**Hand-over after the visit to the hire firm**

They rent robot arms to university labs and trade shows, and now want a robot hand to rent with them: a right hand with three fingers and a thumb, four driven joints each, delivered on a bench stand. They and two sister firms would take about 100 a year.

Renters are rough. They drive fingers into tables at full speed, leave loads hanging and return the hand with worn tips.

- **Load:** 5 kg in the whole hand, palm up or palm down, and 0.45 kg on the tip of any one straight digit. Lifts last seconds.
- **Speed:** each joint reaches 545 deg/s unloaded; the renters' software assumes it.
- **Knocks:** a fingertip that meets a table at that speed must not break anything.
- **Start-up:** the hand knows its pose when switched on, without moving.
- **Supply and control:** 24 V, 100 W; commands by CAN. A switch on the hand must stop all motion.
- **Size:** it travels in their foam cases. At most 280 mm from mounting face to longest fingertip; palm at most 130 mm wide and 50 mm thick, plug not counted.
- **Mass:** at most 1.8 kg with the stand.
- **Mounting:** their arm adapters have two M4 threads 30 mm apart. Their bench plates take an M8 stud. The hand must move from one to the other.
- **Surroundings:** dry, indoors, some dust. No washing down.
- **Service:** one technician with hand tools swaps a whole finger in half an hour. Worn tips are renewed between hires.
- **Money:** they will pay about 14,000 euros a hand, so it should cost us no more than 7,000 to build.

They have no view on how it works inside. They do want few kinds of spare part on the shelf.

**Design reasoning**

**What the joints must hold**

The load on one straight tip comes first. From a finger's knuckle to the middle of its pad I expect about 123 mm, so 0.45 kg asks 4.4 N × 0.123 m = 0.54 Nm. The finger's own weight adds about 0.11 Nm. With 5 kg hooked over three fingers, palm up, each first link carries 16.4 N at 27 mm from the knuckle: 0.44 Nm, or 0.55 with the weight. I therefore want 0.70 Nm for seconds and accept 0.35 Nm for lasting work. The thumb's first joint has a longer lever: 4.4 N × 0.152 m = 0.67 Nm, plus about 0.15 for the thumb itself. That joint is allowed 0.90.

**Where sixteen motors go**

Cords from motors in the palm would make slim fingers. But 0.70 Nm on an 8 mm pulley radius is 88 N in each cord, the cords for the end joint cross three other joints, and somebody must retension them between hires. I put a complete geared drive at every joint instead, and make all sixteen alike in motor, gears and board. That gives 1,600 drives a year from 100 hands, and it is what the spares shelf and the 7,000 euros need.

The drive's case is 35.7 × 19.6 × 23.5 mm, with its output 8.8 mm from one end. Two cases tail to tail make a finger's first link, 54 mm between axes. The next axis follows at 38.4 mm. The cases are the bones: flat 2 mm aluminium plates screwed to their sides join them. Milled hollow links would hide the cases but cost far more than laser-cut plates.

The swivel drives stand in the palm with their length running from front to back. Laid across, three would use 107 of the permitted 130 mm and leave little for walls and cables; standing, they use 59. Outside the palm they would add 23.5 mm to a hand already 252 mm long, within 5 mm of the limit.

**A motor that the gears can stop**

The gears reduce by 42/10 × 29/10 × 29/10 × 30/10 × 35/10 = 371. Strain-wave sets would be shorter, but sixteen would take too much of the budget, so I use five spur stages in a zigzag. At the output, 0.70 Nm on a 7 mm pitch radius is 100 N on a 3.5 mm face, so this pair is case-hardened. The module 0.2 pair at the motor is too fine for our hobs and is moulded from steel powder.

For the motor I ask 1,600 rpm/V and 14 ohm, wound to order. Its constant is 60 / (2π × 1,600) = 6.0 mNm/A. If the gears pass 60 %, 0.70 Nm needs 3.15 mNm, or 0.56 A with drag, and heats the winding by 4.4 W. At 0.35 Nm it is 1.2 W. Hence the seconds.

A motor with its rotor outside would give more torque, but puts its iron at the rim, and at 371 to 1 that becomes a hammer. I choose a 5 mm inner rotor. With its sensor magnet it has about 2.6 × 10⁻⁹ kg m², and at 3,530 rad/s stores 0.016 J. I estimate that a full-speed knock then loads the output with 2.3 Nm, against some 3.1 that the teeth bear.

A potentiometer sits directly on the output shaft, so the pose is known at switch-on. An encoder on the motor alone would need homing.

The drive's body and gear cover are milled aluminium: they hold the gear centres and carry the motor's heat away. The board side carries no gears, so its cover is moulded in glass-filled nylon, which 1,600 a year justifies. One mould serves both hands of cover; only the cable notch differs.

**Carrying the joints**

A bending joint is held on both sides, by the output and by a steel pivot in a bronze bush. The finger swivels and the thumb's roll have only the drive's two bearings, 11.3 mm apart. On a finger, the hooked load acts 50 mm from the upper one: 16.4 × 50 / 11.3 = 73 N on the lower bearing and about 90 N on the upper, before the finger's weight. They are rated at 280 and 435 N static.

Hardened pins stop the swivels, the thumb's roll and its opposition. Opposition works from 15 to 80 degrees and stops at 11 and 84. When a bending joint opens too far, the square back corner of its side plate meets the next plate.

**Palm, wrist and tips**

The palm frame is milled from 6061; a casting tool doesn't pay at 100 a year. Its front web is pocketed to 1.5 mm where it carries nothing, to save mass. A flat plate closes each side. The wrist block has two M4 holes 30 mm apart, so it fits the arm adapter or the stand's flange. With 5 kg hooked over the fingers, 143 mm from the mounting face, the bolts pull with 49 × 143 / 9.5 / 2 = 370 N each, before the hand's own weight; the proof load of an M4 screw of class 8.8 is about 5,100 N. The post ends in an M8 thread.

The tips are silicone, 26 mm across, moulded over an aluminium core that one M3 screw holds. The screw's head faces the drive, so the bracket comes off first: seven screws on a finger. I accept that to keep the outside of the tip free of metal.

**Wires across moving joints**

If one central board drove every motor, each joint would need three motor wires and its sensor wires. With a small board in each drive, three wires do: supply, ground and data. A ten-core ribbon runs up each digit's back to two link boards under folded covers, and the eleven bending drives plug in there; the other five plug into the main board. A finger's ribbon leaves the palm in a loop and bows out behind the middle joint, which gives it slack to close into a fist.

The power board carries the inlet, fuse and switch. The switch breaks the 24 V line to all drives.

**Putting it together**

Each drive is built from its body upward: bearing, pins, motor, gears, cover, then board and board cover. The finger is assembled on its swivel drive, slides into the frame from the front and is held by two screws through the palm's roof. The thumb goes in the same way, on its own seat. Then come palm plate, boards and back cover. The block is bolted down and the hand lowered over it, with six screws on each side. To swap a finger, the technician takes the hand off its block, removes both covers and the power board, unplugs the finger and draws it out forwards.

**Check against the brief**

- 5 kg, palm up: met for seconds with the load spread evenly over the three first links, at 0.55 of 0.70 Nm a knuckle; missed if it hangs more than 36 mm from the knuckles or mostly on one finger. Palm down: missed; I estimate 3.5 kg in a wrapping grasp. A load left hanging sinks once the hot motors are turned down. Before release every drive needs a brake, tested with these loads, that holds them with the power on or off, yet lets a trapped hand be pulled free.
- 0.45 kg on one tip: 0.65 of 0.70 Nm at the knuckle and about 0.82 of 0.90 at the thumb's root. It is over the lasting torque, so for seconds only; to be tested.
- 545 deg/s: needs 33,700 rpm; 1,600 × (24 − 0.1 A × 15 ohm) gives 36,000. To be tested on a sample, as this motor is made to order.
- Knocks: to be tested.
- Pose at start: met, as each output's potentiometer reads some 333 degrees and no joint works over more than 108.
- 24 V, 100 W: all joints holding at peak draw 15 × 4.7 + 7.5 + 4 = 82 W, and the controller holds back moving drives. That leaves 18 W for the sixteen brakes, whose draw must still be checked. CAN: missed, as its transceiver and plug aren't drawn yet; both must be added before release, and then tested.
- Stop switch: it cuts the power to all drives, but under load the target is missed: there are no brakes, and only friction then keeps a loaded finger from sinking. The brakes' room, price, mass and effect on knocks are still open.
- Size: met without the brakes, with 252 of 280 mm length and a palm 115 of 130 mm wide and 43 of 50 mm thick over switch and screw heads. To be checked again once they have their place.
- Mass: I budgeted 1.45 kg; the pieces add up to about 1.6 without the brakes. Within 1.8 so far, to be weighed with them.
- M4 and M8 mountings: met, with two 4.5 mm holes 30 mm apart in the block and an M8 thread 17 mm deep in the post.
- Surroundings: the joints have no seals and the ball bearings are open; closed cases keep most of the gear grease in. Dust is to be tested.
- Finger swap in half an hour: to be tested, as 39 screws come out and go back. Tips: renewable, met.
- 7,000 euros: not costed. The common drive, spur gears, flat plates and single cover mould serve it, but all pieces and the brakes must be priced before release.
- Few kinds of spare part: met, as one motor, gear set and board serve all sixteen drives, and one tip all four digits.

One more weak spot: the drives' bridges have no large capacitor of their own and rely on 300 µF in the palm, at the far end of the ribbons. Each joint board must get one, sized for its bridge's current ripple, before the boards are released.

design.py (build123d, millimetres) builds the pieces and their assembly, and ends with product, the parts list, where each made piece names the folder of its shop programs. Part 1 of 3:

FILE: design.py
"""Allegro Hand, right: three fingers and a thumb with four geared drives each, on its stand."""

import math
from collections import defaultdict, namedtuple

from build123d import *


# ---- Axes. The palm's origin lies at the middle finger's root: x toward the thumb, y to the back, z up.
KNUCKLE, FIRST_LINK, SECOND_LINK, THUMB_LINK = 16.6, 54, 38.4, 51.4
SPLAY, OUTER_KNUCKLE = 5, (45.1, 14.3)
THUMB_ROOT, THUMB_OUT, THUMB_FORWARD = (17, 18.2, -73.3), 55.4, 5
OPPOSED, ROLLED = 20, 17
FINGER_RANGES = {"swivel": (-27, 27), "knuckle": (-11, 92), "middle": (-10, 98), "end": (-13, 93)}
THUMB_RANGES = {"opposition": (15, 80), "roll": (-6, 67), "bend": (-11, 94), "end": (-9, 98)}
RATED_NM, PEAK_NM, TOP_SPEED = 0.35, 0.7, 545
OPPOSITION_NM = 0.9  # the thumb's first drive has the longest lever, and is allowed more current
SUPPLY_V, SUPPLY_W, HAND_KG, TIP_KG = 24, 100, 5, 0.45
MOTOR_KV, MOTOR_OHMS, LIMIT_A = 1600, 14, 0.9  # of one motor: rpm a volt, ohms between two leads, and where its bridge chops

# ---- Drive. z is the output's axis, x runs from nose to tail.
NOSE, TAIL, HALF_WIDTH = 8.8, 27, 9.8
NOSE_R, TAIL_R, DRAFT, MOULD_PLAY, POCKET_R = 5, 2.5, 0.6, 0.1, 1.6
PAD_Z, NOSE_Z, PAD_X = 11.75, 11.5, 10.5  # link plates lie on the pads, and cheeks swing over the nose
UPPER_SEAM, LOWER_SEAM = 6.7, -9.2
MOUNT_X, MOUNT_Y = TAIL - TAIL_R, HALF_WIDTH - TAIL_R
MOUNTS = [(MOUNT_X, MOUNT_Y), (MOUNT_X, -MOUNT_Y)]
CASE_SCREWS, CASE_SCREW_SEAT = [(-5.6, 7), (-5.6, -7), (17, 7.7)], -10.1
CASE_DOWELS, CASE_DOWEL_FOOT = [(21, 8), (21, -8)], 4.2  # they enter the gear cover before the gears' pins do
GEAR_ROOM = [(-7.7, -3.4), (-0.9, -8.9), (18.5, -8.9), (12.3, -4.1), (12.3, 0.2), (15, 8.9), (-0.9, 8.9), (-7.7, 3.4)]
WELLS = [[(-0.9, -8.9), (18, -8.9), (12, -4.2), (5, -4.2)], [(-0.9, 8.9), (14.8, 8.9), (13.8, 5.6), (3.2, 5.6)]]  # they save weight
BOARD_ROOM = [(-7.3, -3.5), (-0.8, -8.7), (20, -8.7), (26, -2.6), (26, 2.6), (22.6, 6.1), (15, 6.1), (12.4, 8.7), (-0.8, 8.7), (-7.3, 3.5)]
SENSOR_ROOM = [(-6.7, -3.2), (-0.6, -8.1), (16, -8.1), (12.3, -4), (12.3, 8.1), (-0.6, 8.1), (-6.7, 3.2)]
PINION_ROOM = [(16.9, -6.2), (22, -6.2), (26, -3.6), (26, 3.6), (22, 6.2), (16.9, 6.2)]
SHELF_ROOM = [(11, -6.2), *PINION_ROOM[1:], (16.9, -1.2), (11, -1.2)]
GEAR_FLOOR, SHELF, PINION_ROOF, SENSOR_ROOF, COVER_FLOOR = -1, 5.3, 10.7, -4.9, -10.6
JOINT_BOARD_Z, JOINT_BOARD_T = -8.7, 0.8
LEAD_X, LEAD_Z, LEAD_LOW, LEAD_NOTCH = 9.5, -9.05, -10.25, 3.4
BOARD_TOP = JOINT_BOARD_Z + JOINT_BOARD_T
MOTOR_X, MOTOR_FACE, MOTOR_D, MOTOR_LENGTH, MOTOR_BOSS, MOTOR_SHAFT = 19.6, 4.1, 12.5, 9.5, 4, 1  # a servo motor whose shaft leaves by its base
MOTOR_BASE_T, MOTOR_CAP_T, MOTOR_GAP, STATOR_D, STATOR_STACK = 2.2, 0.6, 0.3, 12, 4.5
ROTOR_D, AIR_GAP, MAGNET_T = 5, 0.15, 1  # a slim inner rotor, which the gears can stop dead when a digit meets something at full speed
MOTOR_SCREWS = [(MOTOR_X, side * 4) for side in (-1, 1)]  # they draw the motor's base up against the shelf
WIRE_D, WIRE_HOLE, WIRE_PITCH, WIRE_X, WIRE_Y = 0.4, 0.6, 1.2, 18.1, -7  # the motor's three stiff leads pass its can in a groove
MOTOR_TAGS = [(WIRE_X + k * WIRE_PITCH, WIRE_Y) for k in (1, 0, -1)]
WIRE_GROOVE_X, WIRE_GROOVE_Y, WIRE_GROOVE_TOP = (16, 20.6), (-8.2, -4), 3.5
Bearing = namedtuple("Bearing", "bore d width z shoulder lip")
LOWER_BEARING = Bearing(5, 11, 3, -4.1, 6, 9.5)  # 618/5, 280 N static
MAIN_BEARING = Bearing(10, 15, 3, 7.2, 10.6, 13.6)  # 6700, 435 N static
END_PLAY, JOURNAL_PLAY, SEAT_BOND, LEAD_IN = 0.08, 0.005, 0.02, 0.25
SENSOR_SHAFT, SENSOR_FLAT, SENSOR_GRIP = 4, 1.5, 0.02  # the D bore of a Murata SV01
SENSOR_R, SENSOR_TAIL, SENSOR_T = 5.5, 6.5, 2.1
SENSOR_TAGS = [(7.3, y) for y in (-2.5, 0, 2.5)]
OUTPUT_SCREW_COUNT, OUTPUT_SCREW_R = 4, 3.2  # each link is screwed straight to the output's end
PIVOT_D, PIVOT_HEAD_D, PIVOT_HEAD_T, PIVOT_BOSS_D, PIVOT_BOSS_Z, BUSH_D = 4, 5.4, 0.5, 6.4, -9.45, 6
PIN_D, SHORT_PIN, LONG_PIN, PIN_PLAY, PIN_END_PLAY = 1.5, 6, 12, 0.07, 0.1
PRESS, SLIP, GLUE_GAP, BACKLASH, GEAR_PLAY, TIP_ROOM = 0.012, 0.02, 0.03, 0.03, 0.1, 0.15

Gear = namedtuple("Gear", "module teeth shift low high")
Arbor = namedtuple("Arbor", "wheel pinion seat low high")
NECK_D = 2.3
GRINDING_STOCK = 0.05  # a side, on what is ground after hardening
TOPPING = 0.15  # in modules: the pinions' blanks are turned so much smaller, which leaves a land of 0.4 module on their teeth
MOTOR_PINION = Gear(0.2, 10, 0.4, 8.6, 10)
ARBORS = {  # an arbor floats by GEAR_PLAY each way, and gears that pass over each other lie 0.4 apart
    "First": Arbor(Gear(0.2, 42, -0.4, 8.8, 9.8), Gear(0.3, 10, 0.4, 6.8, 8.8), NECK_D, 6.8, 9.9),
    "Second": Arbor(Gear(0.3, 29, -0.4, 7.3, 8.4), Gear(0.3, 10, 0.4, 5.4, 7.3), NECK_D, 5.4, 8.5),
    "Third": Arbor(Gear(0.3, 29, -0.4, 5.5, 6.9), Gear(0.3, 10, 0.4, -0.9, 5.5), NECK_D, -0.9, 7),
    "Fourth": Arbor(Gear(0.3, 30, -0.4, -0.8, 1.1), Gear(0.4, 10, 0.4, 1.1, 5.1), 3.2, -0.9, 6.6),
}
OUTPUT_GEAR = Gear(0.4, 35, -0.4, 1.5, 5)
OUTPUT_HOLES, OUTPUT_HOLE_D, OUTPUT_HOLE_R, OUTPUT_HOLE_DEPTH, OUTPUT_BORE, OUTPUT_BORE_DEPTH = 8, 2.3, 4.4, 3, 2.5, 14
FOURTH_WAY, THIRD_WAY, SECOND_WAY = 23, -76.5, -16.5  # the zigzag from the output to the motor

# ---- End stops, 3 to 6 degrees beyond the controller's ranges: hardened pins
STOP_D, STOP_PIN, LONG_STOP_PIN = 2, 10, 14
SWIVEL_STOP, SWIVEL_STOP_Z, SWIVEL_STOP_FOOT = 32, 1.7, 3.6  # a pin in the yoke's boss swings in a slot of the palm's roof
ROLL_STOP, ROLL_STOP_DEPTH = (12.2, 7.6), 4.1  # a pin in the gear cover meets the front of the thumb's yoke, either way
OPEN_STOP, OPEN_STOP_X, FOOT_HEEL = 11, 9.5, 0.5  # a pin in the notch's floor meets the heel of the thumb's foot
CLOSED_STOP, CLOSED_STOP_ALONG = 84, 9  # a second one meets the foot's flank, before the shield nips the cables against the back cover

# ---- Links, about the axis on which their cheeks turn
PLATE_T, CHEEK_R, PLATE_START = 2, 7.5, 9.8
SIDE = PAD_Z + PLATE_T
BASE_IN, BASE_OUT = 12.4, 16.4  # base of yoke and end bracket
BOSS_D, BOSS_H = 15, 3.7
COLLAR_D, COLLAR_H = 13, 0.8  # it centres the yoke on the output
CHEEK_SCREWS = [-2.3, 2, 6.3]  # they enter the middle of the bracket's base
WALL_X, WALL_T, WALL_FRONT = -21.4, 4, -4.5  # cross wall of the thumb's link
SEAT_IN, SEAT_OUT, FORK_PLAY, FORK_LEAD_IN = 27.2, 30.6, 0.15, 0.4  # the thumb's tip seat
TIP_D, TIP_LENGTH = 26, 27.3
CORE_D, CORE_LENGTH, CORE_GROOVES, GROOVE_W, GROOVE_DEPTH, PILOT_D, PILOT_H = 15, 22, (3, 9), 3, 1.5, 8, 1

# ---- Cable covers on the backs of the links: x across, y to the back, z along the digit
SHEET_T, COVER_HALF, COVER_BACK, COVER_LIP, COVER_FLARE = 1, 10.5, 16.8, 12.8, 2.5
COVER_AT, FIRST_COVER_AT = 11, 41  # from a drive's axis; from a finger's root
FLANGE_EDGE, FLANGE_Y, FLANGE_SCREWS, WASHER_T = 3, 5.5, (2.5, 7), 0.3
GUIDE_AT, GUIDE_W, GUIDE_BACK, GUIDE_REACH = 8, 4, 14.2, 4
FILM_T, LINK_BOARD_T, LINK_BOARD_X = 1, 1, (-11, 10)
LINK_BOARD_SCREWS = [(-8, 0), (7.2, 0)]
RIBBON_X, RIBBON_Y, RIBBON_CORES, CORE_PITCH = -3.8, 12.3, 10, 1
MOUTH, END_SOCKET_X = 10.2, 6.55  # JST SH sockets, all at the cover's open ends

# ---- Palm
FRONT, BACK, WEB_BACK, BACK_T = -9.1, 28.4, -1.6, 1.5
DRIVE_TOP = KNUCKLE - BASE_OUT - BOSS_H
PALM_TOP, PALM_SIDE, PALM_BOTTOM = -1.3, 14.1, -95.5
HEEL, WRIST_NECK, WRIST_LEFT, WRIST_RIGHT = -74, (-30.2, -86.7), -25.5, 30
NOTCH_FLOOR, NOTCH_TOP, NOTCH_BACK, NOTCH_END = -9.8, 27.7, -14.6, -42.2
ROOF, SIDE_WALL, HEEL_WALL, DRIVE_ROOM, DRIVE_PLAY, CORNER_R = -7.5, 12.7, 9.6, 13, 0.1, 3.1
LUG_END, WEB_TOP, WEB_EDGE, YOKE_SLOT = -12, -30.5, -21, 8.5
LUG_SCREW, LUG_SCREW_Z, HEEL_SCREWS = 11.5, -7, [(-50.4, -46.3), (-49.6, -56.3)]
HEEL_PAD, HEEL_PAD_H, HEEL_PAD_RAMP, HEEL_PAD_BLEND = (-58, -38), 0.5, 2, 6.2  # the land beside the heel's screws; its ends are ramps
WRIST_X, WRIST_PITCH, WRIST_ROWS = -20.3, 15.3, (-87, -92.5)
RIBBON_OUT, MIDDLE_SLOT, SLOT_W, SLOT_DEPTH = 21.4, -11.8, 3.4, 12.5
WEB_T, WEB_BOSS_D, WEB_POCKET_R = 1.5, 6, 2.1  # what a pocket under the palm plate leaves of the web
WEB_POCKET = [(-40, -32.5), (-12.5, -32.5), (-12.5, -45), (-20, -45), (-20, -52), (-5, -52), (-7, -81), (-35, -81), (-39.5, -78), (-39.5, -64.5),
              (-46, -64.5), (-47, -38), (-40, -38)]
BLOCK_X, BLOCK_Y, BLOCK_TOP, BLOCK_R, BLOCK_KEY_R, BLOCK_PLAY = (-23.8, 22), (-4.3, 14.7), -84.6, 2.2, 6, 0.1
DOWEL_D, DOWEL_LENGTH, DOWEL_OUT, POST_DOWEL, BLOCK_DOWELS = 3, 8, 3.5, (0, 16), [(-12, 5.5), (18, -5.5)]  # about the post's axis
FOOT_H, CHANNEL_W, BLOCK_HOLES = 4, 16, 30
FLANGE_D, FLANGE_T, POST_D = 60, 10, 43
POST_LENGTH, SPIGOT_D, SPIGOT_H, HEAD_RECESS = 75, 20, 2, 1.5
BOARD_X, BOARD_Z, BOARD_T, SPACER_H, STANDOFF_H = (-46.5, -13.5), (-71.5, -31.5), 1.6, 3, 14
BOARD_SCREWS = [(-43.6, -34.4), (-43, -68), (-16.5, -48.6), (-23, -68.6)]
MAIN_BOARD_Y = WEB_BACK + SPACER_H
POWER_BOARD_Y = MAIN_BOARD_Y + BOARD_T + STANDOFF_H
SOCKETS = {  # JST SH on the main board: x, z, and whether the row stands upright
    "ring swivel": (-37.6, -34.5, False), "middle swivel": (-30.7, -34.5, False), "thumb opposition": (-23.8, -34.5, False),
    "index swivel": (-23, -40.4, False), "thumb roll": (-16.8, -54.1, True),
    "ring": (-34, -40.4, False), "middle": (-28.2, -46.3, False), "index": (-16.8, -38.6, True), "thumb": (-16.8, -64.5, True),
}
SOCKET_H, HEADER_AT, INLET_AT, SWITCH_AT = 4.25, (-43, -53), (-32.5, -65.5), (-17.2, -59)
HEADER_PITCH, HEADER_SOCKET_H, SWITCH_PITCH, SWITCH_TRAVEL = 2.54, 8.5, 4.7, 2.3
HEADER_PINS = [((column - 0.5) * HEADER_PITCH, (2 - row) * HEADER_PITCH) for row in range(5) for column in range(2)]
GROMMET_TOP, GROMMET_T, RIBBON_T = -2.2, 4, 0.8  # cores of AWG 28, as thick as a JST SH contact takes

# ---- Thumb base, about the opposition axis: x outward, y to the back, z up
ROLL_PAD = THUMB_OUT - BASE_OUT - BOSS_H - 2 * PAD_Z
BASE_WALL, BASE_TOP, BASE_HUB_R, BASE_FLANGE, OPPOSITION_HUB = 3.5, 27.4, 7, (26.6, 30.1), 30.4
BASE_BACK = HALF_WIDTH - THUMB_FORWARD
SHIELD_R, SHIELD_T, SHIELD_FROM, SHIELD_TO, SHIELD_LIP, BASE_FILLET = 26.5, 1.5, -22, 45, -18, 4.1
FOOT_SCREWS = [(ROLL_PAD - BASE_WALL / 2, y) for y in (-2.5, -7.5, -12.5)]
SEAT_HALF, SEAT_FLOOR, SEAT_STEP, SEAT_TOP, SEAT_END, SEAT_SCREW_Z = 13.9, 28.2, 31, 38.3, -14.5, 35.3
EARS, EAR_T, EAR_R, EAR_SCREWS, EAR_BED = (-27, 21.5), 3, 1.6, [(-24, 33), (18.5, 33)], 15.6  # they hold the thumb's seat on the frame
THUMB_PIN, THUMB_PIN_FOOT, LONG_STOP_FOOT = 16, -22.1, -21.2  # pivot and open stop are pressed in flush with the wrist's face, the closed stop deeper

# ---- Frames
HEIGHT = POST_LENGTH + FLANGE_T + FOOT_H - PALM_BOTTOM
STAND_Y = sum(BLOCK_Y) / 2
THUMB_AXIS = Pos(*THUMB_ROOT) * Rot(0, SPLAY, 0)
X, Y, Z = Vector(1, 0, 0), Vector(0, 1, 0), Vector(0, 0, 1)
RING, MIDDLE, INDEX = -1, 0, 1


def frame(origin, x_dir, z_dir):
    return Location(Plane(origin, x_dir, z_dir))


def spot(place, point=(0, 0, 0)):
    return (place * Pos(*point)).position


def way(place, direction):
    return (spot(place, direction) - place.position).normalized()


def finger_root(finger):
    """A finger's frame: z along it, from the palm's top edge."""
    return Pos(finger * OUTER_KNUCKLE[0], 0, OUTER_KNUCKLE[1]) * Rot(0, finger * SPLAY, 0) * Pos(0, 0, -KNUCKLE) if finger else Pos()


def fan(finger, across, up):
    """x and z in the palm of a point beside a finger's axis."""
    point = spot(finger_root(finger), (across, 0, up))
    return point.X, point.Z


def notch(out, up):
    """x and z in the palm of a point beside the thumb's first axis."""
    point = spot(THUMB_AXIS, (out, 0, up))
    return point.X, point.Z


def polar(start, length, angle):
    return start[0] + length * math.cos(math.radians(angle)), start[1] + length * math.sin(math.radians(angle))


def heading(start, end):
    return math.degrees(math.atan2(end[1] - start[1], end[0] - start[0]))


def centres(a, b):
    return a.module * (a.teeth + b.teeth) / 2


def tip_radius(gear):
    return gear.module * (gear.teeth / 2 + 1 + gear.shift - TOPPING * (gear.shift > 0))


def gear_pins():
    first, second, third, fourth = ARBORS.values()
    pins = {"Fourth": polar((0, 0), centres(OUTPUT_GEAR, fourth.pinion), FOURTH_WAY)}
    pins["Third"] = polar(pins["Fourth"], centres(fourth.wheel, third.pinion), THIRD_WAY)
    pins["Second"] = polar(pins["Third"], centres(third.wheel, second.pinion), SECOND_WAY)
    near, far, span = centres(MOTOR_PINION, first.wheel), centres(first.pinion, second.wheel), math.dist((MOTOR_X, 0), pins["Second"])
    corner = math.degrees(math.acos((near**2 + span**2 - far**2) / (2 * near * span)))
    pins["First"] = polar((MOTOR_X, 0), near, heading((MOTOR_X, 0), pins["Second"]) - corner)
    return pins


PINS = gear_pins()
OUTPUT_SCREWS = [polar((0, 0), OUTPUT_SCREW_R, (k + 0.5) * 360 / OUTPUT_SCREW_COUNT) for k in range(OUTPUT_SCREW_COUNT)]

# ---- Holes. A pattern is a kind of hole, the way out of the metal, and the mouths' centres.
PITCH = {1.6: 0.35, 2: 0.4, 2.5: 0.45, 3: 0.5, 4: 0.7, 8: 1.25}
HEAD = {1.6: 3, 2: 3.8, 2.5: 4.7, 3: 5.5}  # ISO 7046
RIM = {1.6: 0.3, 2: 0.3, 2.5: 0.4, 3: 0.4}  # that head's height above its cone
CLEAR = {1.6: 1.8, 2: 2.2, 2.5: 2.7, 3: 3.2, 4: 4.5, 8: 8.5}
DRILL_POINT = 140
Bore = namedtuple("Bore", "kind d depth sink blind recess", defaults=(0, False, (0, 0)))


def countersunk(size, depth, covered=False):
    """It takes the head's cone; where another piece lies over the head, it takes the rim too, to ISO 15065."""
    return Bore("drill", CLEAR[size], depth, HEAD[size] + 2 * RIM[size] * covered)


def tapped(size, depth, blind=True):
    return Bore("tap", size, depth, blind=blind)


def dowelled(size, depth, fit):
    return Bore("ream", size + fit, depth, size + 0.2, blind=True)


def level(points, z):
    return [(x, y, z) for x, y in points]


def upright(points, y):
    return [(x, y, z) for x, z in points]


def outline(points, radius=0):
    """A polygon of (x, y) or (x, y, corner radius)."""
    with BuildSketch(mode=Mode.PRIVATE) as sketch:
        turn = sum(a[0] * b[1] - a[1] * b[0] for a, b in zip(points, [*points[1:], points[0]]))
        Polygon(*[p[:2] for p in points][:: 1 if turn > 0 else -1], align=None)
        for x, y, r in [(*p, radius)[:3] for p in points]:
            if r:
                fillet(sketch.vertices().sort_by_distance((x, y, 0))[0], r)
    return sketch.sketch


def panel(xs, ys, radius=0):
    return outline([(xs[0], ys[0]), (xs[1], ys[0]), (xs[1], ys[1]), (xs[0], ys[1])], radius)


def discs(d, points=((0, 0),)):
    with BuildSketch(mode=Mode.PRIVATE) as sketch:
        with Locations(*points):
            Circle(d / 2)
    return sketch.sketch


def pad(sketch, start, end, plane=Plane.XY, taper=0, mode=Mode.ADD):
    """Extrudes a sketch between two heights over a plane."""
    extrude(plane.offset(start) * sketch, amount=abs(end - start), dir=plane.z_dir * math.copysign(1, end - start), taper=taper, mode=mode)


def pocket(sketch, start, end, plane=Plane.XY, taper=0):
    pad(sketch, start, end, plane, taper, Mode.SUBTRACT)


def turn(profile):
    """Revolves (radius, z) points about z."""
    revolve(Plane.XZ * outline(profile), Axis.Z)


def sleeve(bore, d, low, high, edge=0):
    """The profile of a ring or, without a bore, a rod, with its outer edges chamfered."""
    rim = [(d / 2 - edge, low), (d / 2, low + edge), (d / 2, high - edge), (d / 2 - edge, high)] if edge else [(d / 2, low), (d / 2, high)]
    return [(bore / 2, low), *rim, (bore / 2, high)]


def drill(patterns):
    holes = []
    for bore, out, mouths in patterns:
        r, (recess_d, recess) = bore.d / 2, bore.recess
        profile = [(0, 0), *([(recess_d / 2, 0), (recess_d / 2, -recess)] if recess else [])]
        profile += [(bore.sink / 2, 0), (r, r - bore.sink / 2)] if bore.sink else [(r, -recess)]
        profile.append((r, -bore.depth))
        if bore.blind:
            pitch = PITCH[bore.d] if bore.kind == "tap" else 0
            core, end = (bore.d - pitch) / 2, -bore.depth - 2 * pitch
            profile += [*([(core, -bore.depth), (core, end)] if pitch else []), (0, end - core / math.tan(math.radians(DRILL_POINT / 2)))]
        else:
            profile.append((0, -bore.depth))
        hole = revolve(Plane.XZ * outline(profile), Axis.Z, mode=Mode.PRIVATE)
        holes += [Plane(mouth, z_dir=out) * hole for mouth in mouths]
    add(holes, mode=Mode.SUBTRACT)


# ======== The drive
def case_outline():
    end = TAIL - MOULD_PLAY  # two cases stand tail to tail in a finger's first link
    return outline([(-NOSE, -HALF_WIDTH, NOSE_R), (end, -HALF_WIDTH, TAIL_R), (end, HALF_WIDTH, TAIL_R), (-NOSE, HALF_WIDTH, NOSE_R)])


def nose_step():
    return panel((-NOSE - 1, PAD_X), (-HALF_WIDTH - 1, HALF_WIDTH + 1))


def gear_room(name):
    return discs(2 * (tip_radius(ARBORS[name].wheel) + TIP_ROOM), [PINS[name]])


def bearing_seat(bearing, depth):
    return Bore("mill", bearing.d + SEAT_BOND, depth, bearing.d + SEAT_BOND + 2 * LEAD_IN)


PIN_SEATS = {  # the face that a pin is pressed into, its foot and its length
    "First": (UPPER_SEAM, 4.9, SHORT_PIN), "Second": (SHELF, MOTOR_FACE + 0.05, SHORT_PIN),
    "Third": (GEAR_FLOOR, -3.4, LONG_PIN), "Fourth": (GEAR_FLOOR, -3.4, LONG_PIN),
}
BODY_PINS = [
    *[(dowelled(PIN_D, face - foot, -PRESS), Z, [(*PINS[name], face)]) for name, (face, foot, _) in PIN_SEATS.items()],
    (dowelled(PIN_D, UPPER_SEAM - CASE_DOWEL_FOOT, -PRESS), Z, level(CASE_DOWELS, UPPER_SEAM)),
]
BODY_HOLES = [
    (Bore("mill", MOTOR_D + 2 * MOTOR_GAP, MOTOR_FACE - LOWER_SEAM), -Z, [(MOTOR_X, 0, LOWER_SEAM)]),
    (Bore("mill", LOWER_BEARING.lip, GEAR_FLOOR - SENSOR_ROOF), -Z, [(0, 0, SENSOR_ROOF)]),
    (bearing_seat(LOWER_BEARING, GEAR_FLOOR - LOWER_BEARING.z), Z, [(0, 0, GEAR_FLOOR)]),
    (Bore("ream", MOTOR_BOSS + SLIP, SHELF - MOTOR_FACE), Z, [(MOTOR_X, 0, SHELF)]),
    (Bore("drill", CLEAR[1.6], SHELF - MOTOR_FACE), Z, level(MOTOR_SCREWS, SHELF)),
    (Bore("drill", CLEAR[1.6], UPPER_SEAM - LOWER_SEAM), -Z, level(CASE_SCREWS, LOWER_SEAM)),
    (tapped(2, 5.6), Z, level(MOUNTS, UPPER_SEAM)), (tapped(2, 6.1), -Z, level(MOUNTS, LOWER_SEAM)),
]


def body_pockets():
    """Each pocket's name and outline, the height at which it opens, and its floor."""
    shelf = gear_room("Third") + outline(SHELF_ROOM, POCKET_R)
    return [
        ("the board's room", outline(BOARD_ROOM, POCKET_R), LOWER_SEAM, BOARD_TOP), ("the sensor's room", outline(SENSOR_ROOM, POCKET_R), BOARD_TOP, SENSOR_ROOF),
        ("the groove for the motor's leads", panel(WIRE_GROOVE_X, WIRE_GROOVE_Y, POCKET_R), BOARD_TOP, WIRE_GROOVE_TOP),
        ("the gear room", outline(GEAR_ROOM, POCKET_R), UPPER_SEAM, GEAR_FLOOR), ("the shelf", shelf, UPPER_SEAM, SHELF),
        *[("a well", outline(well, POCKET_R), GEAR_FLOOR, LOWER_BEARING.z) for well in WELLS],
    ]


def make_drive_body():
    with BuildPart() as body:  # it takes the motor's heat, and passes it through the gear cover to the link
        pad(case_outline(), LOWER_SEAM, UPPER_SEAM)
        for _, room, mouth, floor in body_pockets():
            pocket(room, mouth, floor)
        drill(BODY_HOLES)
        drill(BODY_PINS)
    return body.part


CEILINGS = {name: arbor.high + GEAR_PLAY for name, arbor in ARBORS.items()}
GEAR_COVER_PINS = [
    *[(dowelled(PIN_D, foot + length + PIN_END_PLAY - CEILINGS[name], SLIP), -Z, [(*PINS[name], CEILINGS[name])]) for name, (_, foot, length) in PIN_SEATS.items()],
    (dowelled(PIN_D, CASE_DOWEL_FOOT + SHORT_PIN + 2 * PIN_END_PLAY - UPPER_SEAM, SLIP), -Z, level(CASE_DOWELS, UPPER_SEAM)),
    (dowelled(STOP_D, ROLL_STOP_DEPTH, -PRESS), Z, [(*ROLL_STOP, PAD_Z)]),
]
GEAR_COVER_HOLES = [
    (Bore("mill", MAIN_BEARING.lip, PAD_Z - UPPER_SEAM), -Z, [(0, 0, UPPER_SEAM)]),
    (bearing_seat(MAIN_BEARING, MAIN_BEARING.z + MAIN_BEARING.width - UPPER_SEAM), -Z, [(0, 0, UPPER_SEAM)]),
    (tapped(1.6, PAD_Z - UPPER_SEAM, False), -Z, level(CASE_SCREWS, UPPER_SEAM)),
    (Bore("drill", CLEAR[2], PAD_Z - UPPER_SEAM), -Z, level(MOUNTS, UPPER_SEAM)),
]


def gear_cover_pockets():
    wheels = [(f"the {name.lower()} wheel's room", gear_room(name), UPPER_SEAM, CEILINGS[name]) for name in ("Third", "Second", "First")]
    return [*wheels, ("the pinion's room", outline(PINION_ROOM, POCKET_R), UPPER_SEAM, PINION_ROOF)]


def make_gear_cover():
    with BuildPart() as cover:
        pad(case_outline(), UPPER_SEAM, PAD_Z)
        pocket(nose_step(), NOSE_Z, PAD_Z)
        for _, room, mouth, floor in gear_cover_pockets():
            pocket(room, mouth, floor)
        for pattern in GEAR_COVER_HOLES:
            drill([pattern])
        drill(GEAR_COVER_PINS)
    return cover.part


def board_room(inset):
    with BuildSketch(mode=Mode.PRIVATE) as sketch:
        add(outline(BOARD_ROOM, POCKET_R))
        offset(amount=-inset)
    return sketch.sketch


BOARD_COVER_HOLES = [(Bore("ream", PIVOT_D - 0.04, PIVOT_BOSS_Z + NOSE_Z, PIVOT_D + 0.4), Z, [(0, 0, PIVOT_BOSS_Z)])]


def lead_notch(side):
    return panel((LEAD_X - LEAD_NOTCH / 2, LEAD_X + LEAD_NOTCH / 2), (0, side * (HALF_WIDTH + 3)))


def board_cover_moulding():
    """One moulding for both hands of cover. Its rim centres it in the body and keeps the board in."""
    with BuildPart() as cover:
        pad(case_outline(), LOWER_SEAM, -PAD_Z, taper=DRAFT)
        pocket(nose_step(), -PAD_Z, -NOSE_Z)
        pad(board_room(MOULD_PLAY), LOWER_SEAM, JOINT_BOARD_Z - MOULD_PLAY)
        pocket(board_room(0.9), COVER_FLOOR, JOINT_BOARD_Z)
        pad(discs(PIVOT_BOSS_D), COVER_FLOOR, PIVOT_BOSS_Z)
        pocket(discs(PIVOT_D - 0.6), -PAD_Z, PIVOT_BOSS_Z)
        pocket(discs(CLEAR[1.6], CASE_SCREWS), -PAD_Z, LOWER_SEAM)
        pocket(discs(3.2, CASE_SCREWS), -PAD_Z, CASE_SCREW_SEAT)
        pocket(discs(CLEAR[2], MOUNTS), -PAD_Z, LOWER_SEAM)
    return cover.part


def make_board_cover(side=1):
    with BuildPart() as cover:
        add(board_cover_moulding())
        pocket(lead_notch(side), COVER_FLOOR, JOINT_BOARD_Z)
        drill(BOARD_COVER_HOLES)
    return cover.part


def make_left_board_cover():
    return make_board_cover(-1)


def joint_board_outline():
    return board_room(0.15)


def make_joint_board():
    with BuildPart() as board:
        pad(joint_board_outline(), 0, JOINT_BOARD_T)
        pocket(discs(WIRE_HOLE, MOTOR_TAGS), 0, JOINT_BOARD_T)
    return board.part


def teeth(gear):
    """An involute spur gear of 20 degrees, with a tooth on +x."""
    pressure, pitch = math.radians(20), gear.module * gear.teeth / 2
    base, tip = pitch * math.cos(pressure), tip_radius(gear)
    root = pitch + (gear.shift - 1.25) * gear.module

    def flank(r, middle, side):
        roll = math.acos(base / max(r, base))
        half = (math.pi / 2 + 2 * gear.shift * math.tan(pressure) - BACKLASH / gear.module) / gear.teeth
        return polar((0, 0), r, middle + side * math.degrees(half + math.tan(pressure) - pressure - math.tan(roll) + roll))

    radii, step = (base, (base + tip) / 2, tip), 360 / gear.teeth
    with BuildSketch(mode=Mode.PRIVATE) as sketch:
        with BuildLine(mode=Mode.PRIVATE) as tooth:
            for side in (-1, 1):
                Line(flank(root, 0, side), flank(base, 0, side))
                ThreePointArc(*[flank(r, 0, side) for r in radii])
            ThreePointArc(flank(tip, 0, -1), (tip, 0), flank(tip, 0, 1))
            ThreePointArc(flank(root, 0, 1), polar((0, 0), root, step / 2), flank(root, step, -1))
        make_face([edge.rotate(Axis.Z, k * step) for k in range(gear.teeth) for edge in tooth.edges()])
    return sketch.sketch


def gear_bore(gear, d):
    return Bore("ream", d, gear.high - gear.low, d + 0.2), -Z, [(0, 0, gear.low)]


WHEELS = {  # with their bores: the motor's pinion is bonded; the wheels are pressed on, three reamed and the hardened fourth ground
    "Motor pinion": (MOTOR_PINION, MOTOR_SHAFT + GLUE_GAP),
    **{f"{name} wheel": (arbor.wheel, arbor.seat - (1 if name == "Fourth" else 1.5) * PRESS) for name, arbor in ARBORS.items()},
}


def make_wheel(name):
    gear, bore = WHEELS[name]
    with BuildPart() as wheel:
        pad(teeth(gear), gear.low, gear.high)
        drill([gear_bore(gear, bore)])
    return wheel.part


def make_pinion(name):
    """It runs on its pin, and the wheel is pressed on beside its teeth."""
    wheel, pinion, seat, low, high = ARBORS[name]
    with BuildPart() as arbor:
        pad(teeth(pinion), pinion.low, pinion.high)
        turn(sleeve(0, NECK_D, pinion.high - 0.5, high, 0.1))
        if low < pinion.low:
            turn(sleeve(0, seat, low, pinion.low + 0.5, 0.1))
        pocket(discs(PIN_D + PIN_PLAY), low, high)  # too small to grind: its play outlasts the quench and the wheel's press
    return arbor.part


SHAFT_END, FLAT_END, JOURNAL_END = BOARD_TOP + 0.2, BOARD_TOP + 3, LOWER_BEARING.z - 0.5
JOURNAL_D, MAIN_JOURNAL_D = LOWER_BEARING.bore - JOURNAL_PLAY, MAIN_BEARING.bore - JOURNAL_PLAY  # they slide into their bearings
LOWER_SHOULDER, MAIN_SHOULDER = LOWER_BEARING.z + LOWER_BEARING.width, MAIN_BEARING.z - END_PLAY
STUB_D, STUB_FLAT = SENSOR_SHAFT + SENSOR_GRIP, SENSOR_FLAT + SENSOR_GRIP / 2  # a light press in the potentiometer's rotor, which so has no dead band
OUTPUT_PROFILE = [
    (0, SHAFT_END), (STUB_D / 2 - 0.3, SHAFT_END), (STUB_D / 2, SHAFT_END + 0.3), (STUB_D / 2, JOURNAL_END),
    (JOURNAL_D / 2, LOWER_BEARING.z), (JOURNAL_D / 2, LOWER_SHOULDER),
    (LOWER_BEARING.shoulder / 2, LOWER_SHOULDER), (LOWER_BEARING.shoulder / 2, OUTPUT_GEAR.low),
    (MAIN_BEARING.shoulder / 2, OUTPUT_GEAR.high), (MAIN_BEARING.shoulder / 2, MAIN_SHOULDER), (MAIN_JOURNAL_D / 2, MAIN_SHOULDER),
    (MAIN_JOURNAL_D / 2, PAD_Z - LEAD_IN), (MAIN_JOURNAL_D / 2 - LEAD_IN, PAD_Z), (0, PAD_Z),
]
OUTPUT_CORE = Bore("drill", OUTPUT_BORE, OUTPUT_BORE_DEPTH, blind=True)
OUTPUT_GEAR_HOLES = [
    (tapped(2, 5), Z, level(OUTPUT_SCREWS, PAD_Z)),
    (Bore("drill", OUTPUT_HOLE_D, OUTPUT_HOLE_DEPTH, blind=True), -Z,
     level([polar((0, 0), OUTPUT_HOLE_R, k * 360 / OUTPUT_HOLES) for k in range(OUTPUT_HOLES)], OUTPUT_GEAR.low)),
]


def hexagon(across_flats):
    return outline([polar((0, 0), across_flats / math.sqrt(3), 30 + 60 * k) for k in range(6)])


def make_output_gear():
    """Gear, shaft and hub in one: nothing lies between a link and its angle sensor that could work loose."""
    with BuildPart() as shaft:
        turn(OUTPUT_PROFILE)
        pad(teeth(OUTPUT_GEAR), OUTPUT_GEAR.low, OUTPUT_GEAR.high)
        pocket(panel((STUB_FLAT, STUB_D), (-STUB_D, STUB_D)), SHAFT_END, FLAT_END)
        drill([(OUTPUT_CORE, Z, [(0, 0, PAD_Z)]), *OUTPUT_GEAR_HOLES])
    return shaft.part


PIVOT_IN, PIVOT_OUT = PIVOT_BOSS_Z + NOSE_Z, SIDE - NOSE_Z
PIVOT_PROFILE = [  # its head lies between the cover's boss and the board, so it can't creep out
    *sleeve(0, PIVOT_D, -PIVOT_OUT, PIVOT_IN, 0.3)[:3], (PIVOT_D / 2, PIVOT_IN), *sleeve(0, PIVOT_HEAD_D, PIVOT_IN, PIVOT_IN + PIVOT_HEAD_T)[1:],
]


def make_pivot():
    with BuildPart() as pivot:
        turn(PIVOT_PROFILE)
    return pivot.part


BUSH_BORE, BUSH_LENGTH = PIVOT_D + 2 * MOULD_PLAY, PLATE_T  # the play takes up the moulded board cover's error of line
BUSH_PROFILE = sleeve(BUSH_BORE, BUSH_D + 0.03, 0, BUSH_LENGTH, 0.2)


def make_bush():
    with BuildPart() as bush:
        turn(BUSH_PROFILE)
        drill([(Bore("ream", BUSH_BORE, BUSH_LENGTH, BUSH_BORE + 0.5), Z, [(0, 0, BUSH_LENGTH)])])
    return bush.part


# ======== Links. Each lies in the frame of the drive on which it turns; back is the sign of y on the hand's back.
def cheek(length, back, relief=BASE_IN, slope=0, root=0, corner=0):
    """Round in front to let the joint close; the square corner at the back is the stop."""
    front = [(-relief, -back * CHEEK_R, root), (-relief - slope, -back * HALF_WIDTH, 1.5 * bool(slope))]
    return outline([(-length, back * HALF_WIDTH, corner), (CHEEK_R, back * HALF_WIDTH, 1), (CHEEK_R, -back * CHEEK_R, CHEEK_R),
                    *front, (-length, -back * HALF_WIDTH, corner)])


def side_plate(sketch, side, holes):
    with BuildPart() as plate:
        pad(sketch, side * PAD_Z, side * SIDE)
        drill(holes)
    return plate.part


def plate_holes(bore, side, points):
    return bore, side * Z, level(points, side * SIDE)


M2_SEAT, M16_SEAT, M16_THREAD = countersunk(2, PLATE_T), countersunk(1.6, PLATE_T), tapped(1.6, PLATE_T, False)
OUTPUT_SEATS = plate_holes(M2_SEAT, 1, OUTPUT_SCREWS)
BUSH_BED = Bore("ream", BUSH_D, PLATE_T, BUSH_D + 0.5)
BUSH_SEAT = plate_holes(BUSH_BED, -1, [(0, 0)])
BASE_SCREWS = [(-(BASE_IN + BASE_OUT) / 2, y) for y in CHEEK_SCREWS]
END_SCREWS = [(x, -y) for x, y in BASE_SCREWS]
WALL_SCREWS = [(WALL_X, y) for y in CHEEK_SCREWS]
BOSS_FACE = -BASE_OUT - BOSS_H
YOKE_HOLES = [
    OUTPUT_SEATS, (tapped(1.6, 3.7), -Z, level(BASE_SCREWS, -PAD_Z)),
    (Bore("mill", MAIN_BEARING.bore + SLIP, COLLAR_H, MAIN_BEARING.bore + SLIP + 2 * LEAD_IN), -X, [(BOSS_FACE - COLLAR_H, 0, 0)]),
    (countersunk(2, -BASE_IN - BOSS_FACE), X, [(-BASE_IN, y, z) for y, z in OUTPUT_SCREWS]),
]
YOKE_STOP = (dowelled(STOP_D, BOSS_D / 2 - SWIVEL_STOP_FOOT, -PRESS), Y, [(BOSS_FACE + SWIVEL_STOP_Z, BOSS_D / 2, 0)])


def angle_bracket(back):
    pad(cheek(BASE_OUT, back), PAD_Z, SIDE)
    pad(panel((-BASE_OUT, -BASE_IN), (-HALF_WIDTH, HALF_WIDTH)), -PAD_Z, PAD_Z)


def make_yoke():
    with BuildPart() as yoke:
        angle_bracket(1)
        pad(discs(BOSS_D), BOSS_FACE, -BASE_OUT, Plane.YZ)
        pad(discs(COLLAR_D), BOSS_FACE - COLLAR_H, BOSS_FACE, Plane.YZ)
        drill([*YOKE_HOLES, YOKE_STOP])
    return yoke.part


PILOT_SEAT = Bore("flat", PILOT_D + 0.1, PILOT_H + 0.2)
END_BRACKET_HOLES = [
    OUTPUT_SEATS, (tapped(1.6, 3.7), -Z, level(END_SCREWS, -PAD_Z)),
    (countersunk(3, BASE_OUT - BASE_IN), X, [(-BASE_IN, 0, 0)]), (PILOT_SEAT, -X, [(-BASE_OUT, 0, 0)]),
]


def make_end_bracket():
    with BuildPart() as bracket:
        angle_bracket(-1)
        drill(END_BRACKET_HOLES)
    return bracket.part


def from_next(link, points):
    """Points on the next drive, which stands nose outward at the link's far end."""
    return [(x - link, y) for x, y in points]


FIRST_MOUNTS = MOUNTS + [(FIRST_LINK - x, y) for x, y in MOUNTS]
SECOND_MOUNTS = from_next(SECOND_LINK, MOUNTS)
THUMB_MOUNTS = from_next(THUMB_LINK, MOUNTS)
SECOND_RELIEF = SECOND_LINK - TAIL
Plate = namedtuple("Plate", "sketch side holes")


def first_link_outline():
    return panel((PLATE_START, FIRST_LINK - PLATE_START), (-HALF_WIDTH, HALF_WIDTH), 1)


def second_link_outline():
    return cheek(SECOND_LINK - PLATE_START, -1, SECOND_RELIEF, 0.2, 0.5, 1)


def thumb_link_outline():
    return cheek(THUMB_LINK - PLATE_START, 1, BASE_IN, 2.3, 5.1, 1)


PLATES = {
    "Yoke cheek": Plate(lambda: cheek(BASE_OUT, 1), -1, [BUSH_SEAT, plate_holes(M16_SEAT, -1, BASE_SCREWS)]),
    "End cheek": Plate(lambda: cheek(BASE_OUT, -1), -1, [BUSH_SEAT, plate_holes(M16_SEAT, -1, END_SCREWS)]),
    "First link plate": Plate(first_link_outline, 1, [
        plate_holes(countersunk(2, PLATE_T, covered=True), 1, FIRST_MOUNTS),
        plate_holes(M16_THREAD, 1, [(FIRST_COVER_AT - KNUCKLE - z, FLANGE_Y) for z in FLANGE_SCREWS])]),
    "First link strap": Plate(first_link_outline, -1, [plate_holes(M2_SEAT, -1, FIRST_MOUNTS)]),
    "Second link plate": Plate(second_link_outline, 1, [
        OUTPUT_SEATS, plate_holes(M2_SEAT, 1, SECOND_MOUNTS),
        plate_holes(M16_THREAD, 1, [(-GUIDE_AT, -FLANGE_Y), *from_next(SECOND_LINK, [(COVER_AT + z, -FLANGE_Y) for z in FLANGE_SCREWS])])]),
    "Second link cheek": Plate(second_link_outline, -1, [BUSH_SEAT, plate_holes(M2_SEAT, -1, SECOND_MOUNTS)]),
    "Thumb link cheek": Plate(thumb_link_outline, -1, [BUSH_SEAT, plate_holes(M2_SEAT, -1, THUMB_MOUNTS), plate_holes(M16_SEAT, -1, WALL_SCREWS)]),
}


def make_plate(name):
    sketch, side, holes = PLATES[name]
    return side_plate(sketch(), side, holes)


THUMB_FLANGE = [(COVER_AT + z, FLANGE_Y) for z in FLANGE_SCREWS]
THUMB_LINK_HOLES = [
    OUTPUT_SEATS, plate_holes(M2_SEAT, 1, THUMB_MOUNTS), plate_holes(M16_THREAD, 1, from_next(THUMB_LINK, THUMB_FLANGE)),
    (tapped(1.6, 3.7), -Z, level(WALL_SCREWS, -PAD_Z)),
]


def cross_wall():
    return panel((WALL_X - WALL_T / 2, WALL_X + WALL_T / 2), (WALL_FRONT, HALF_WIDTH - 1), 1)


def make_thumb_link():
    with BuildPart() as link:
        pad(thumb_link_outline(), PAD_Z, SIDE)
        pad(cross_wall(), -PAD_Z, PAD_Z)
        drill(THUMB_LINK_HOLES)
    return link.part


TIP_SEAT_HOLES = [
    plate_holes(M2_SEAT, 1, MOUNTS), plate_holes(M2_SEAT, -1, MOUNTS), plate_holes(M16_THREAD, 1, THUMB_FLANGE),
    (countersunk(3, SEAT_OUT - SEAT_IN, covered=True), -X, [(SEAT_IN, 0, 0)]), (PILOT_SEAT, X, [(SEAT_OUT, 0, 0)]),
]


def make_tip_seat():
    with BuildPart() as seat:
        pad(panel((PLATE_START, SEAT_OUT), (-HALF_WIDTH, HALF_WIDTH)), -SIDE, SIDE)
        pocket(panel((PLATE_START, SEAT_IN), (-HALF_WIDTH, HALF_WIDTH)), -PAD_Z - FORK_PLAY, PAD_Z)
        chamfer(seat.edges().group_by(Axis.X)[0], FORK_LEAD_IN)
        drill(TIP_SEAT_HOLES)
    return seat.part


def domed(d, length, lower):
    """Revolves a profile that ends in a hemisphere."""
    with BuildSketch(Plane.XZ, mode=Mode.PRIVATE) as section:
        with BuildLine():
            Polyline((0, length), *lower, (d / 2, length - d / 2))
            CenterArc((0, length - d / 2), d / 2, 0, 90)
        make_face()
    revolve(section.sketch, Axis.Z)


CORE_SIDE = [(CORE_D / 2, 0)] + [(CORE_D / 2 - deep, z + up) for z in CORE_GROOVES
                                 for deep, up in ((0, 0), (GROOVE_DEPTH, 0), (GROOVE_DEPTH, GROOVE_W), (0, GROOVE_W))]
CORE_THREAD = tapped(3, 8.6)


def tip_core_blank():
    with BuildPart() as core:
        domed(CORE_D, CORE_LENGTH, [(0, -PILOT_H), (PILOT_D / 2 - 0.3, -PILOT_H), (PILOT_D / 2, 0.3 - PILOT_H), (PILOT_D / 2, 0), *CORE_SIDE])
    return core.part


def make_tip_core():
    with BuildPart() as core:
        add(tip_core_blank())
        drill([(CORE_THREAD, -Z, [(0, 0, -PILOT_H)])])
    return core.part


def tip_shape():
    with BuildPart() as tip:
        domed(TIP_D, TIP_LENGTH, [(0, 0), (TIP_D / 2, 0)])
    return tip.part


def make_fingertip():
    with BuildPart() as tip:
        add(tip_shape())
        add(tip_core_blank(), mode=Mode.SUBTRACT)
    return tip.part


ROLL_MOUNTS = [(ROLL_PAD - BASE_WALL, y - THUMB_FORWARD, x) for x, y in MOUNTS]
BASE_FOOT, FLANGE_DEPTH = PLATE_T - NOSE, OPPOSITION_HUB - BASE_FLANGE[0]
THUMB_BASE_HOLES = [
    (countersunk(2, FLANGE_DEPTH), -Z, level(OUTPUT_SCREWS, BASE_FLANGE[0])),
    (tapped(1.6, 3.7), -Z, level(FOOT_SCREWS, BASE_FOOT)), (countersunk(2, BASE_WALL), -X, ROLL_MOUNTS),
]


def shield_outline():
    """The wall that carries the roll drive, and the curved shield that closes the palm's notch as the thumb swings."""
    inner, behind = SHIELD_R - SHIELD_T, ROLL_PAD - BASE_WALL
    root, lip = (behind, -math.sqrt(inner**2 - behind**2)), polar((0, 0), SHIELD_R, SHIELD_TO - 90)
    ends = [polar((0, 0), r, SHIELD_FROM - 90) for r in (SHIELD_R, inner)]
    with BuildSketch(mode=Mode.PRIVATE) as sketch:
        with BuildLine():
            Polyline(root, (behind, BASE_BACK), (ROLL_PAD, BASE_BACK), (ROLL_PAD, SHIELD_LIP), lip)
            RadiusArc(lip, ends[0], SHIELD_R)
            Line(*ends)
            RadiusArc(root, ends[1], inner)
        make_face()
        for corner, r in ((root, BASE_FILLET), ((ROLL_PAD, SHIELD_LIP), BASE_FILLET), (lip, 1)):
            fillet(sketch.vertices().sort_by_distance((*corner, 0))[0], r)
    return sketch.sketch


def base_flange():
    behind, r = ROLL_PAD - BASE_WALL, BASE_HUB_R
    arm = [(0, r), (0, -r), (behind, -r, BASE_FILLET), (behind, -r - BASE_FILLET - 0.1), (ROLL_PAD, -r), (ROLL_PAD, BASE_BACK), (behind, r)]
    return outline(arm) + discs(2 * r)


def make_thumb_base():
    with BuildPart() as base:
        pad(shield_outline(), BASE_FOOT, BASE_TOP)
        pad(base_flange(), *BASE_FLANGE)
        pad(discs(2 * BASE_HUB_R), BASE_FLANGE[0], OPPOSITION_HUB)
        drill(THUMB_BASE_HOLES)
        drill([(Bore("drill", CLEAR[2], BASE_WALL, HEAD[2] + 2), -X, [Vector(ROLL_MOUNTS[0]) - X])])  # the countersink runs out into the flange
    return base.part


THUMB_FOOT_HOLES = [(BUSH_BED, -Z, [(0, 0, -NOSE)]), (M16_SEAT, -Z, level(FOOT_SCREWS, -NOSE))]
FOOT_FLANK = (-BASE_BACK, -BASE_BACK), polar((0, 0), SHIELD_R, SHIELD_FROM - 90)


def thumb_foot_outline():
    lip, (root, end) = polar((0, 0), SHIELD_R, SHIELD_TO - 90), FOOT_FLANK
    with BuildSketch(mode=Mode.PRIVATE) as sketch:
        with BuildLine():
            Polyline(end, root, (-BASE_BACK, BASE_BACK), (BASE_BACK, BASE_BACK), (BASE_BACK, FOOT_HEEL), (ROLL_PAD, FOOT_HEEL), (ROLL_PAD, SHIELD_LIP), lip)
            RadiusArc(lip, end, SHIELD_R)
        make_face()
        for corner, r in (((-BASE_BACK, BASE_BACK), BASE_BACK), ((BASE_BACK, BASE_BACK), 3), ((BASE_BACK, FOOT_HEEL), 1), ((ROLL_PAD, SHIELD_LIP), BASE_FILLET), (lip, 1)):
            fillet(sketch.vertices().sort_by_distance((*corner, 0))[0], r)
    return sketch.sketch


def make_thumb_foot():
    with BuildPart() as foot:
        pad(thumb_foot_outline(), -NOSE, BASE_FOOT)
        drill(THUMB_FOOT_HOLES)
    return foot.part


SEAT_Y = (FRONT - THUMB_ROOT[1], BACK - THUMB_ROOT[1])
SEAT_SCREWS = [(side * (SEAT_HALF - 2), SEAT_SCREW_Z) for side in (-1, 1)]
PLATE_THREAD = tapped(2, 5.2)

THUMB_SEAT_HOLES = [
    (countersunk(2, OPPOSITION_HUB - SEAT_FLOOR), -Z, [(y, -x, SEAT_FLOOR) for x, y in MOUNTS]),
    (PLATE_THREAD, -Y, upright(SEAT_SCREWS, SEAT_Y[0])), (PLATE_THREAD, Y, upright(SEAT_SCREWS, SEAT_Y[1])),
    (countersunk(2, EAR_T, covered=True), -Y, upright(EAR_SCREWS, SEAT_Y[0])),
]
CHANNEL_HALF = HALF_WIDTH + DRIVE_PLAY


def thumb_seat_outline():
    (front, back), behind = SEAT_Y, SEAT_Y[0] + EAR_T
    return outline([(EARS[0], front), (EARS[1], front), (EARS[1], behind), (SEAT_HALF, behind, EAR_R), (SEAT_HALF, back),
                    (-SEAT_HALF, back), (-SEAT_HALF, behind, EAR_R), (EARS[0], behind)])


def make_thumb_seat():
    """The channel in which the thumb's first drive lies; its ears are let into the frame's front and screwed there."""
    with BuildPart() as seat:
        pad(thumb_seat_outline(), OPPOSITION_HUB, SEAT_TOP)
        pad(panel((-SEAT_HALF, SEAT_HALF), SEAT_Y), SEAT_FLOOR, OPPOSITION_HUB)
        pocket(panel((-CHANNEL_HALF, CHANNEL_HALF), SEAT_Y), OPPOSITION_HUB, SEAT_TOP)
        chamfer(seat.edges().group_by(Axis.Z)[-1].filter_by(Axis.Y).filter_by_position(Axis.X, -HALF_WIDTH - 1, HALF_WIDTH + 1), FORK_LEAD_IN)
        pocket(panel((-SEAT_HALF, SEAT_HALF), (SEAT_END, SEAT_Y[1])), SEAT_FLOOR, SEAT_STEP)
        drill(THUMB_SEAT_HOLES)
    return seat.part


# ======== Cable covers. toward is the end of the cover at which its flange lies on the link.
COVER_LEFT, COVER_RIGHT, COVER_EDGE = -SIDE - SHEET_T, PAD_Z - 0.45, HALF_WIDTH + 0.4  # the short leg clears the swinging cheek and the case
LINK_BOARD_Y = COVER_BACK - SHEET_T - FILM_T
COVER_SEATS = [(countersunk(1.6, SHEET_T), Y, upright(LINK_BOARD_SCREWS, COVER_BACK))]


def cover_legs(toward):
    """The outlines in y and z of the flange and of the short leg, below their bends."""
    bend, step = COVER_BACK - 2 * SHEET_T, toward * (PLATE_START - COVER_AT)
    flange = [(bend, -toward * COVER_HALF), (COVER_LIP, -toward * COVER_HALF), (COVER_LIP, step, 0.5), (FLANGE_EDGE, step, 1),
              (FLANGE_EDGE, toward * COVER_HALF, 1), (bend, toward * COVER_HALF)]
    leg = [(bend, -COVER_HALF), (COVER_EDGE, -COVER_HALF), (COVER_EDGE, COVER_HALF + COVER_FLARE), (bend, COVER_HALF)]
    return flange, leg


def flange_screws(toward):
    return [(FLANGE_Y, toward * z) for z in FLANGE_SCREWS]


def cable_cover(toward):
    bend, inside, t = COVER_BACK - 2 * SHEET_T, COVER_BACK - SHEET_T, SHEET_T
    flange, leg = cover_legs(toward)
    with BuildPart() as cover:
        pad(panel((COVER_LEFT, COVER_RIGHT), (0, COVER_BACK), 2 * t), -COVER_HALF, COVER_HALF)
        pocket(panel((COVER_LEFT + t, COVER_RIGHT - t), (0, inside), t), -COVER_HALF, COVER_HALF)
        pocket(panel((COVER_LEFT, COVER_RIGHT), (0, bend)), -COVER_HALF, COVER_HALF)
        pad(outline(flange), COVER_LEFT, COVER_LEFT + t, Plane.YZ)
        pad(outline(leg), COVER_RIGHT - t, COVER_RIGHT, Plane.YZ)
        pocket(discs(CLEAR[1.6], flange_screws(toward)), COVER_LEFT, COVER_LEFT + t, Plane.YZ)
        drill(COVER_SEATS)
    return cover.part


def make_finger_cover():
    return cable_cover(-1)


def make_thumb_cover():
    return cable_cover(1)


def make_ribbon_guide():
    t = SHEET_T
    with BuildPart() as guide:
        pad(outline([(COVER_LEFT, FLANGE_EDGE), (COVER_LEFT, GUIDE_BACK, 2 * t), (GUIDE_REACH, GUIDE_BACK), (GUIDE_REACH, GUIDE_BACK - t),
                     (-SIDE, GUIDE_BACK - t, t), (-SIDE, FLANGE_EDGE)]), -GUIDE_W / 2, GUIDE_W / 2)
        pocket(discs(CLEAR[1.6], [(FLANGE_Y, 0)]), COVER_LEFT, -SIDE, Plane.YZ)
    return guide.part


def insulator_outline():
    return panel((LINK_BOARD_X[0], COVER_RIGHT - 2 * SHEET_T), (-COVER_HALF, COVER_HALF), 1) - discs(CLEAR[1.6], LINK_BOARD_SCREWS)


def make_insulator():
    with BuildPart() as film:
        pad(insulator_outline(), 0, FILM_T)
    return film.part


def link_board_outline():
    return panel(LINK_BOARD_X, (-COVER_HALF, COVER_HALF), 0.5)


def make_link_board():
    with BuildPart() as board:
        pad(link_board_outline(), 0, LINK_BOARD_T)
        pocket(discs(CLEAR[1.6], LINK_BOARD_SCREWS), 0, LINK_BOARD_T)
    return board.part


# ======== Palm. Sketches are in x and z; depth runs along y.
def across(sketch, y0, y1, mode=Mode.ADD):
    pad(sketch, -y0, -y1, Plane.XZ, mode=mode)


def meet(a, b, c, d):
    """Where the line a-b crosses the line c-d."""
    t = ((c[0] - a[0]) * (d[1] - c[1]) - (c[1] - a[1]) * (d[0] - c[0])) / ((b[0] - a[0]) * (d[1] - c[1]) - (b[1] - a[1]) * (d[0] - c[0]))
    return a[0] + t * (b[0] - a[0]), a[1] + t * (b[1] - a[1])


RIDGE = meet((0, PALM_TOP), (1, PALM_TOP), fan(INDEX, 0, PALM_TOP), fan(INDEX, 1, PALM_TOP))
NOTCH_EDGE = (notch(NOTCH_BACK, NOTCH_TOP), fan(INDEX, PALM_SIDE, NOTCH_END))
WRIST_CORNER = notch(15, NOTCH_FLOOR)
HEEL_EDGE = [(*WRIST_CORNER, 1), (WRIST_RIGHT, PALM_BOTTOM, 1), (WRIST_LEFT, PALM_BOTTOM, 1), (*WRIST_NECK, 8), (*fan(RING, -PALM_SIDE, HEEL), 14)]
TOP_EDGE = [(*fan(RING, -PALM_SIDE, PALM_TOP), 2.5), (-RIDGE[0], PALM_TOP), RIDGE, (*fan(INDEX, PALM_SIDE, PALM_TOP), 2.5), (*NOTCH_EDGE[1], 6)]
PALM_EDGE = HEEL_EDGE + TOP_EDGE  # from the wrist round the heel and over the top to the thumb's notch
LUG_SCREWS = [fan(finger, side * LUG_SCREW, LUG_SCREW_Z) for finger in (RING, MIDDLE, INDEX) for side in (-1, 1)]
BACK_SCREWS = [(-18.5, -4.5), (25.5, -4.8), fan(RING, -11.8, -40), fan(RING, -11.8, -64), (43, -42.3)]
THUMB_SEAT_SCREWS = [notch(*point) for point in SEAT_SCREWS]
BLOCK_SCREWS = [(WRIST_X + k * WRIST_PITCH, z) for k in range(3) for z in WRIST_ROWS]
WRIST_SCREWS = [(WRIST_X + 3 * WRIST_PITCH, z) for z in WRIST_ROWS]  # these two a side stay in when the block comes out
RIBBON_SLOTS = {RING: fan(RING, RIBBON_X + RIBBON_OUT, 0)[0], MIDDLE: MIDDLE_SLOT, INDEX: fan(INDEX, RIBBON_X - RIBBON_OUT, 0)[0]}
FRAME_HOLES = [
    (tapped(2, WEB_BACK - FRONT, False), -Y, upright(LUG_SCREWS, FRONT)), (PLATE_THREAD, -Y, upright(HEEL_SCREWS, FRONT)),
    (tapped(2, WEB_BACK - FRONT, False), -Y, upright(BOARD_SCREWS, FRONT)), (PLATE_THREAD, Y, upright(BACK_SCREWS, BACK)),
    (tapped(2.5, 7.3), -Y, upright(WRIST_SCREWS, FRONT)), (tapped(2.5, 7.3), Y, upright(WRIST_SCREWS, BACK)),
    (Bore("drill", CLEAR[2.5], BLOCK_Y[0] - FRONT), -Y, upright(BLOCK_SCREWS, FRONT)),
    (Bore("drill", CLEAR[2.5], BACK - BLOCK_Y[1]), Y, upright(BLOCK_SCREWS, BACK)),
    (tapped(2, WEB_BACK - FRONT - EAR_T, False), -Y, upright([notch(*EAR_SCREWS[0])], FRONT + EAR_T)),
    (tapped(2, 5.7), -Y, upright([notch(*EAR_SCREWS[1])], FRONT + EAR_T)),
]
OPEN_STOP_AXIS = THUMB_AXIS * Rot(0, 0, -OPEN_STOP) * Pos(OPEN_STOP_X, FOOT_HEEL + STOP_D / 2)
CLOSED_STOP_AXIS = THUMB_AXIS * Rot(0, 0, -CLOSED_STOP) * Pos(*FOOT_FLANK[0]) * Rot(0, 0, heading(*FOOT_FLANK)) * Pos(CLOSED_STOP_ALONG, -STOP_D / 2)
FRAME_SLANT_HOLES = [
    *[(countersunk(2, PALM_TOP - DRIVE_TOP), way(root, Z), [spot(root, (y, x, PALM_TOP)) for x, y in MOUNTS])
      for root in map(finger_root, (RING, MIDDLE, INDEX))],
    (Bore("ream", PIVOT_D - PRESS, 13), way(THUMB_AXIS, -Z), [spot(THUMB_AXIS, (0, 0, NOTCH_FLOOR - 12.8))]),
    (Bore("ream", STOP_D - PRESS, 12), way(THUMB_AXIS, -Z), [spot(OPEN_STOP_AXIS, (0, 0, NOTCH_FLOOR - 11.8))]),
    (Bore("ream", STOP_D - PRESS, 14.2), way(THUMB_AXIS, -Z), [spot(CLOSED_STOP_AXIS, (0, 0, NOTCH_FLOOR - 14))]),
]


def under_notch(out):
    return meet(*NOTCH_EDGE, notch(out, 0), notch(out, 1))
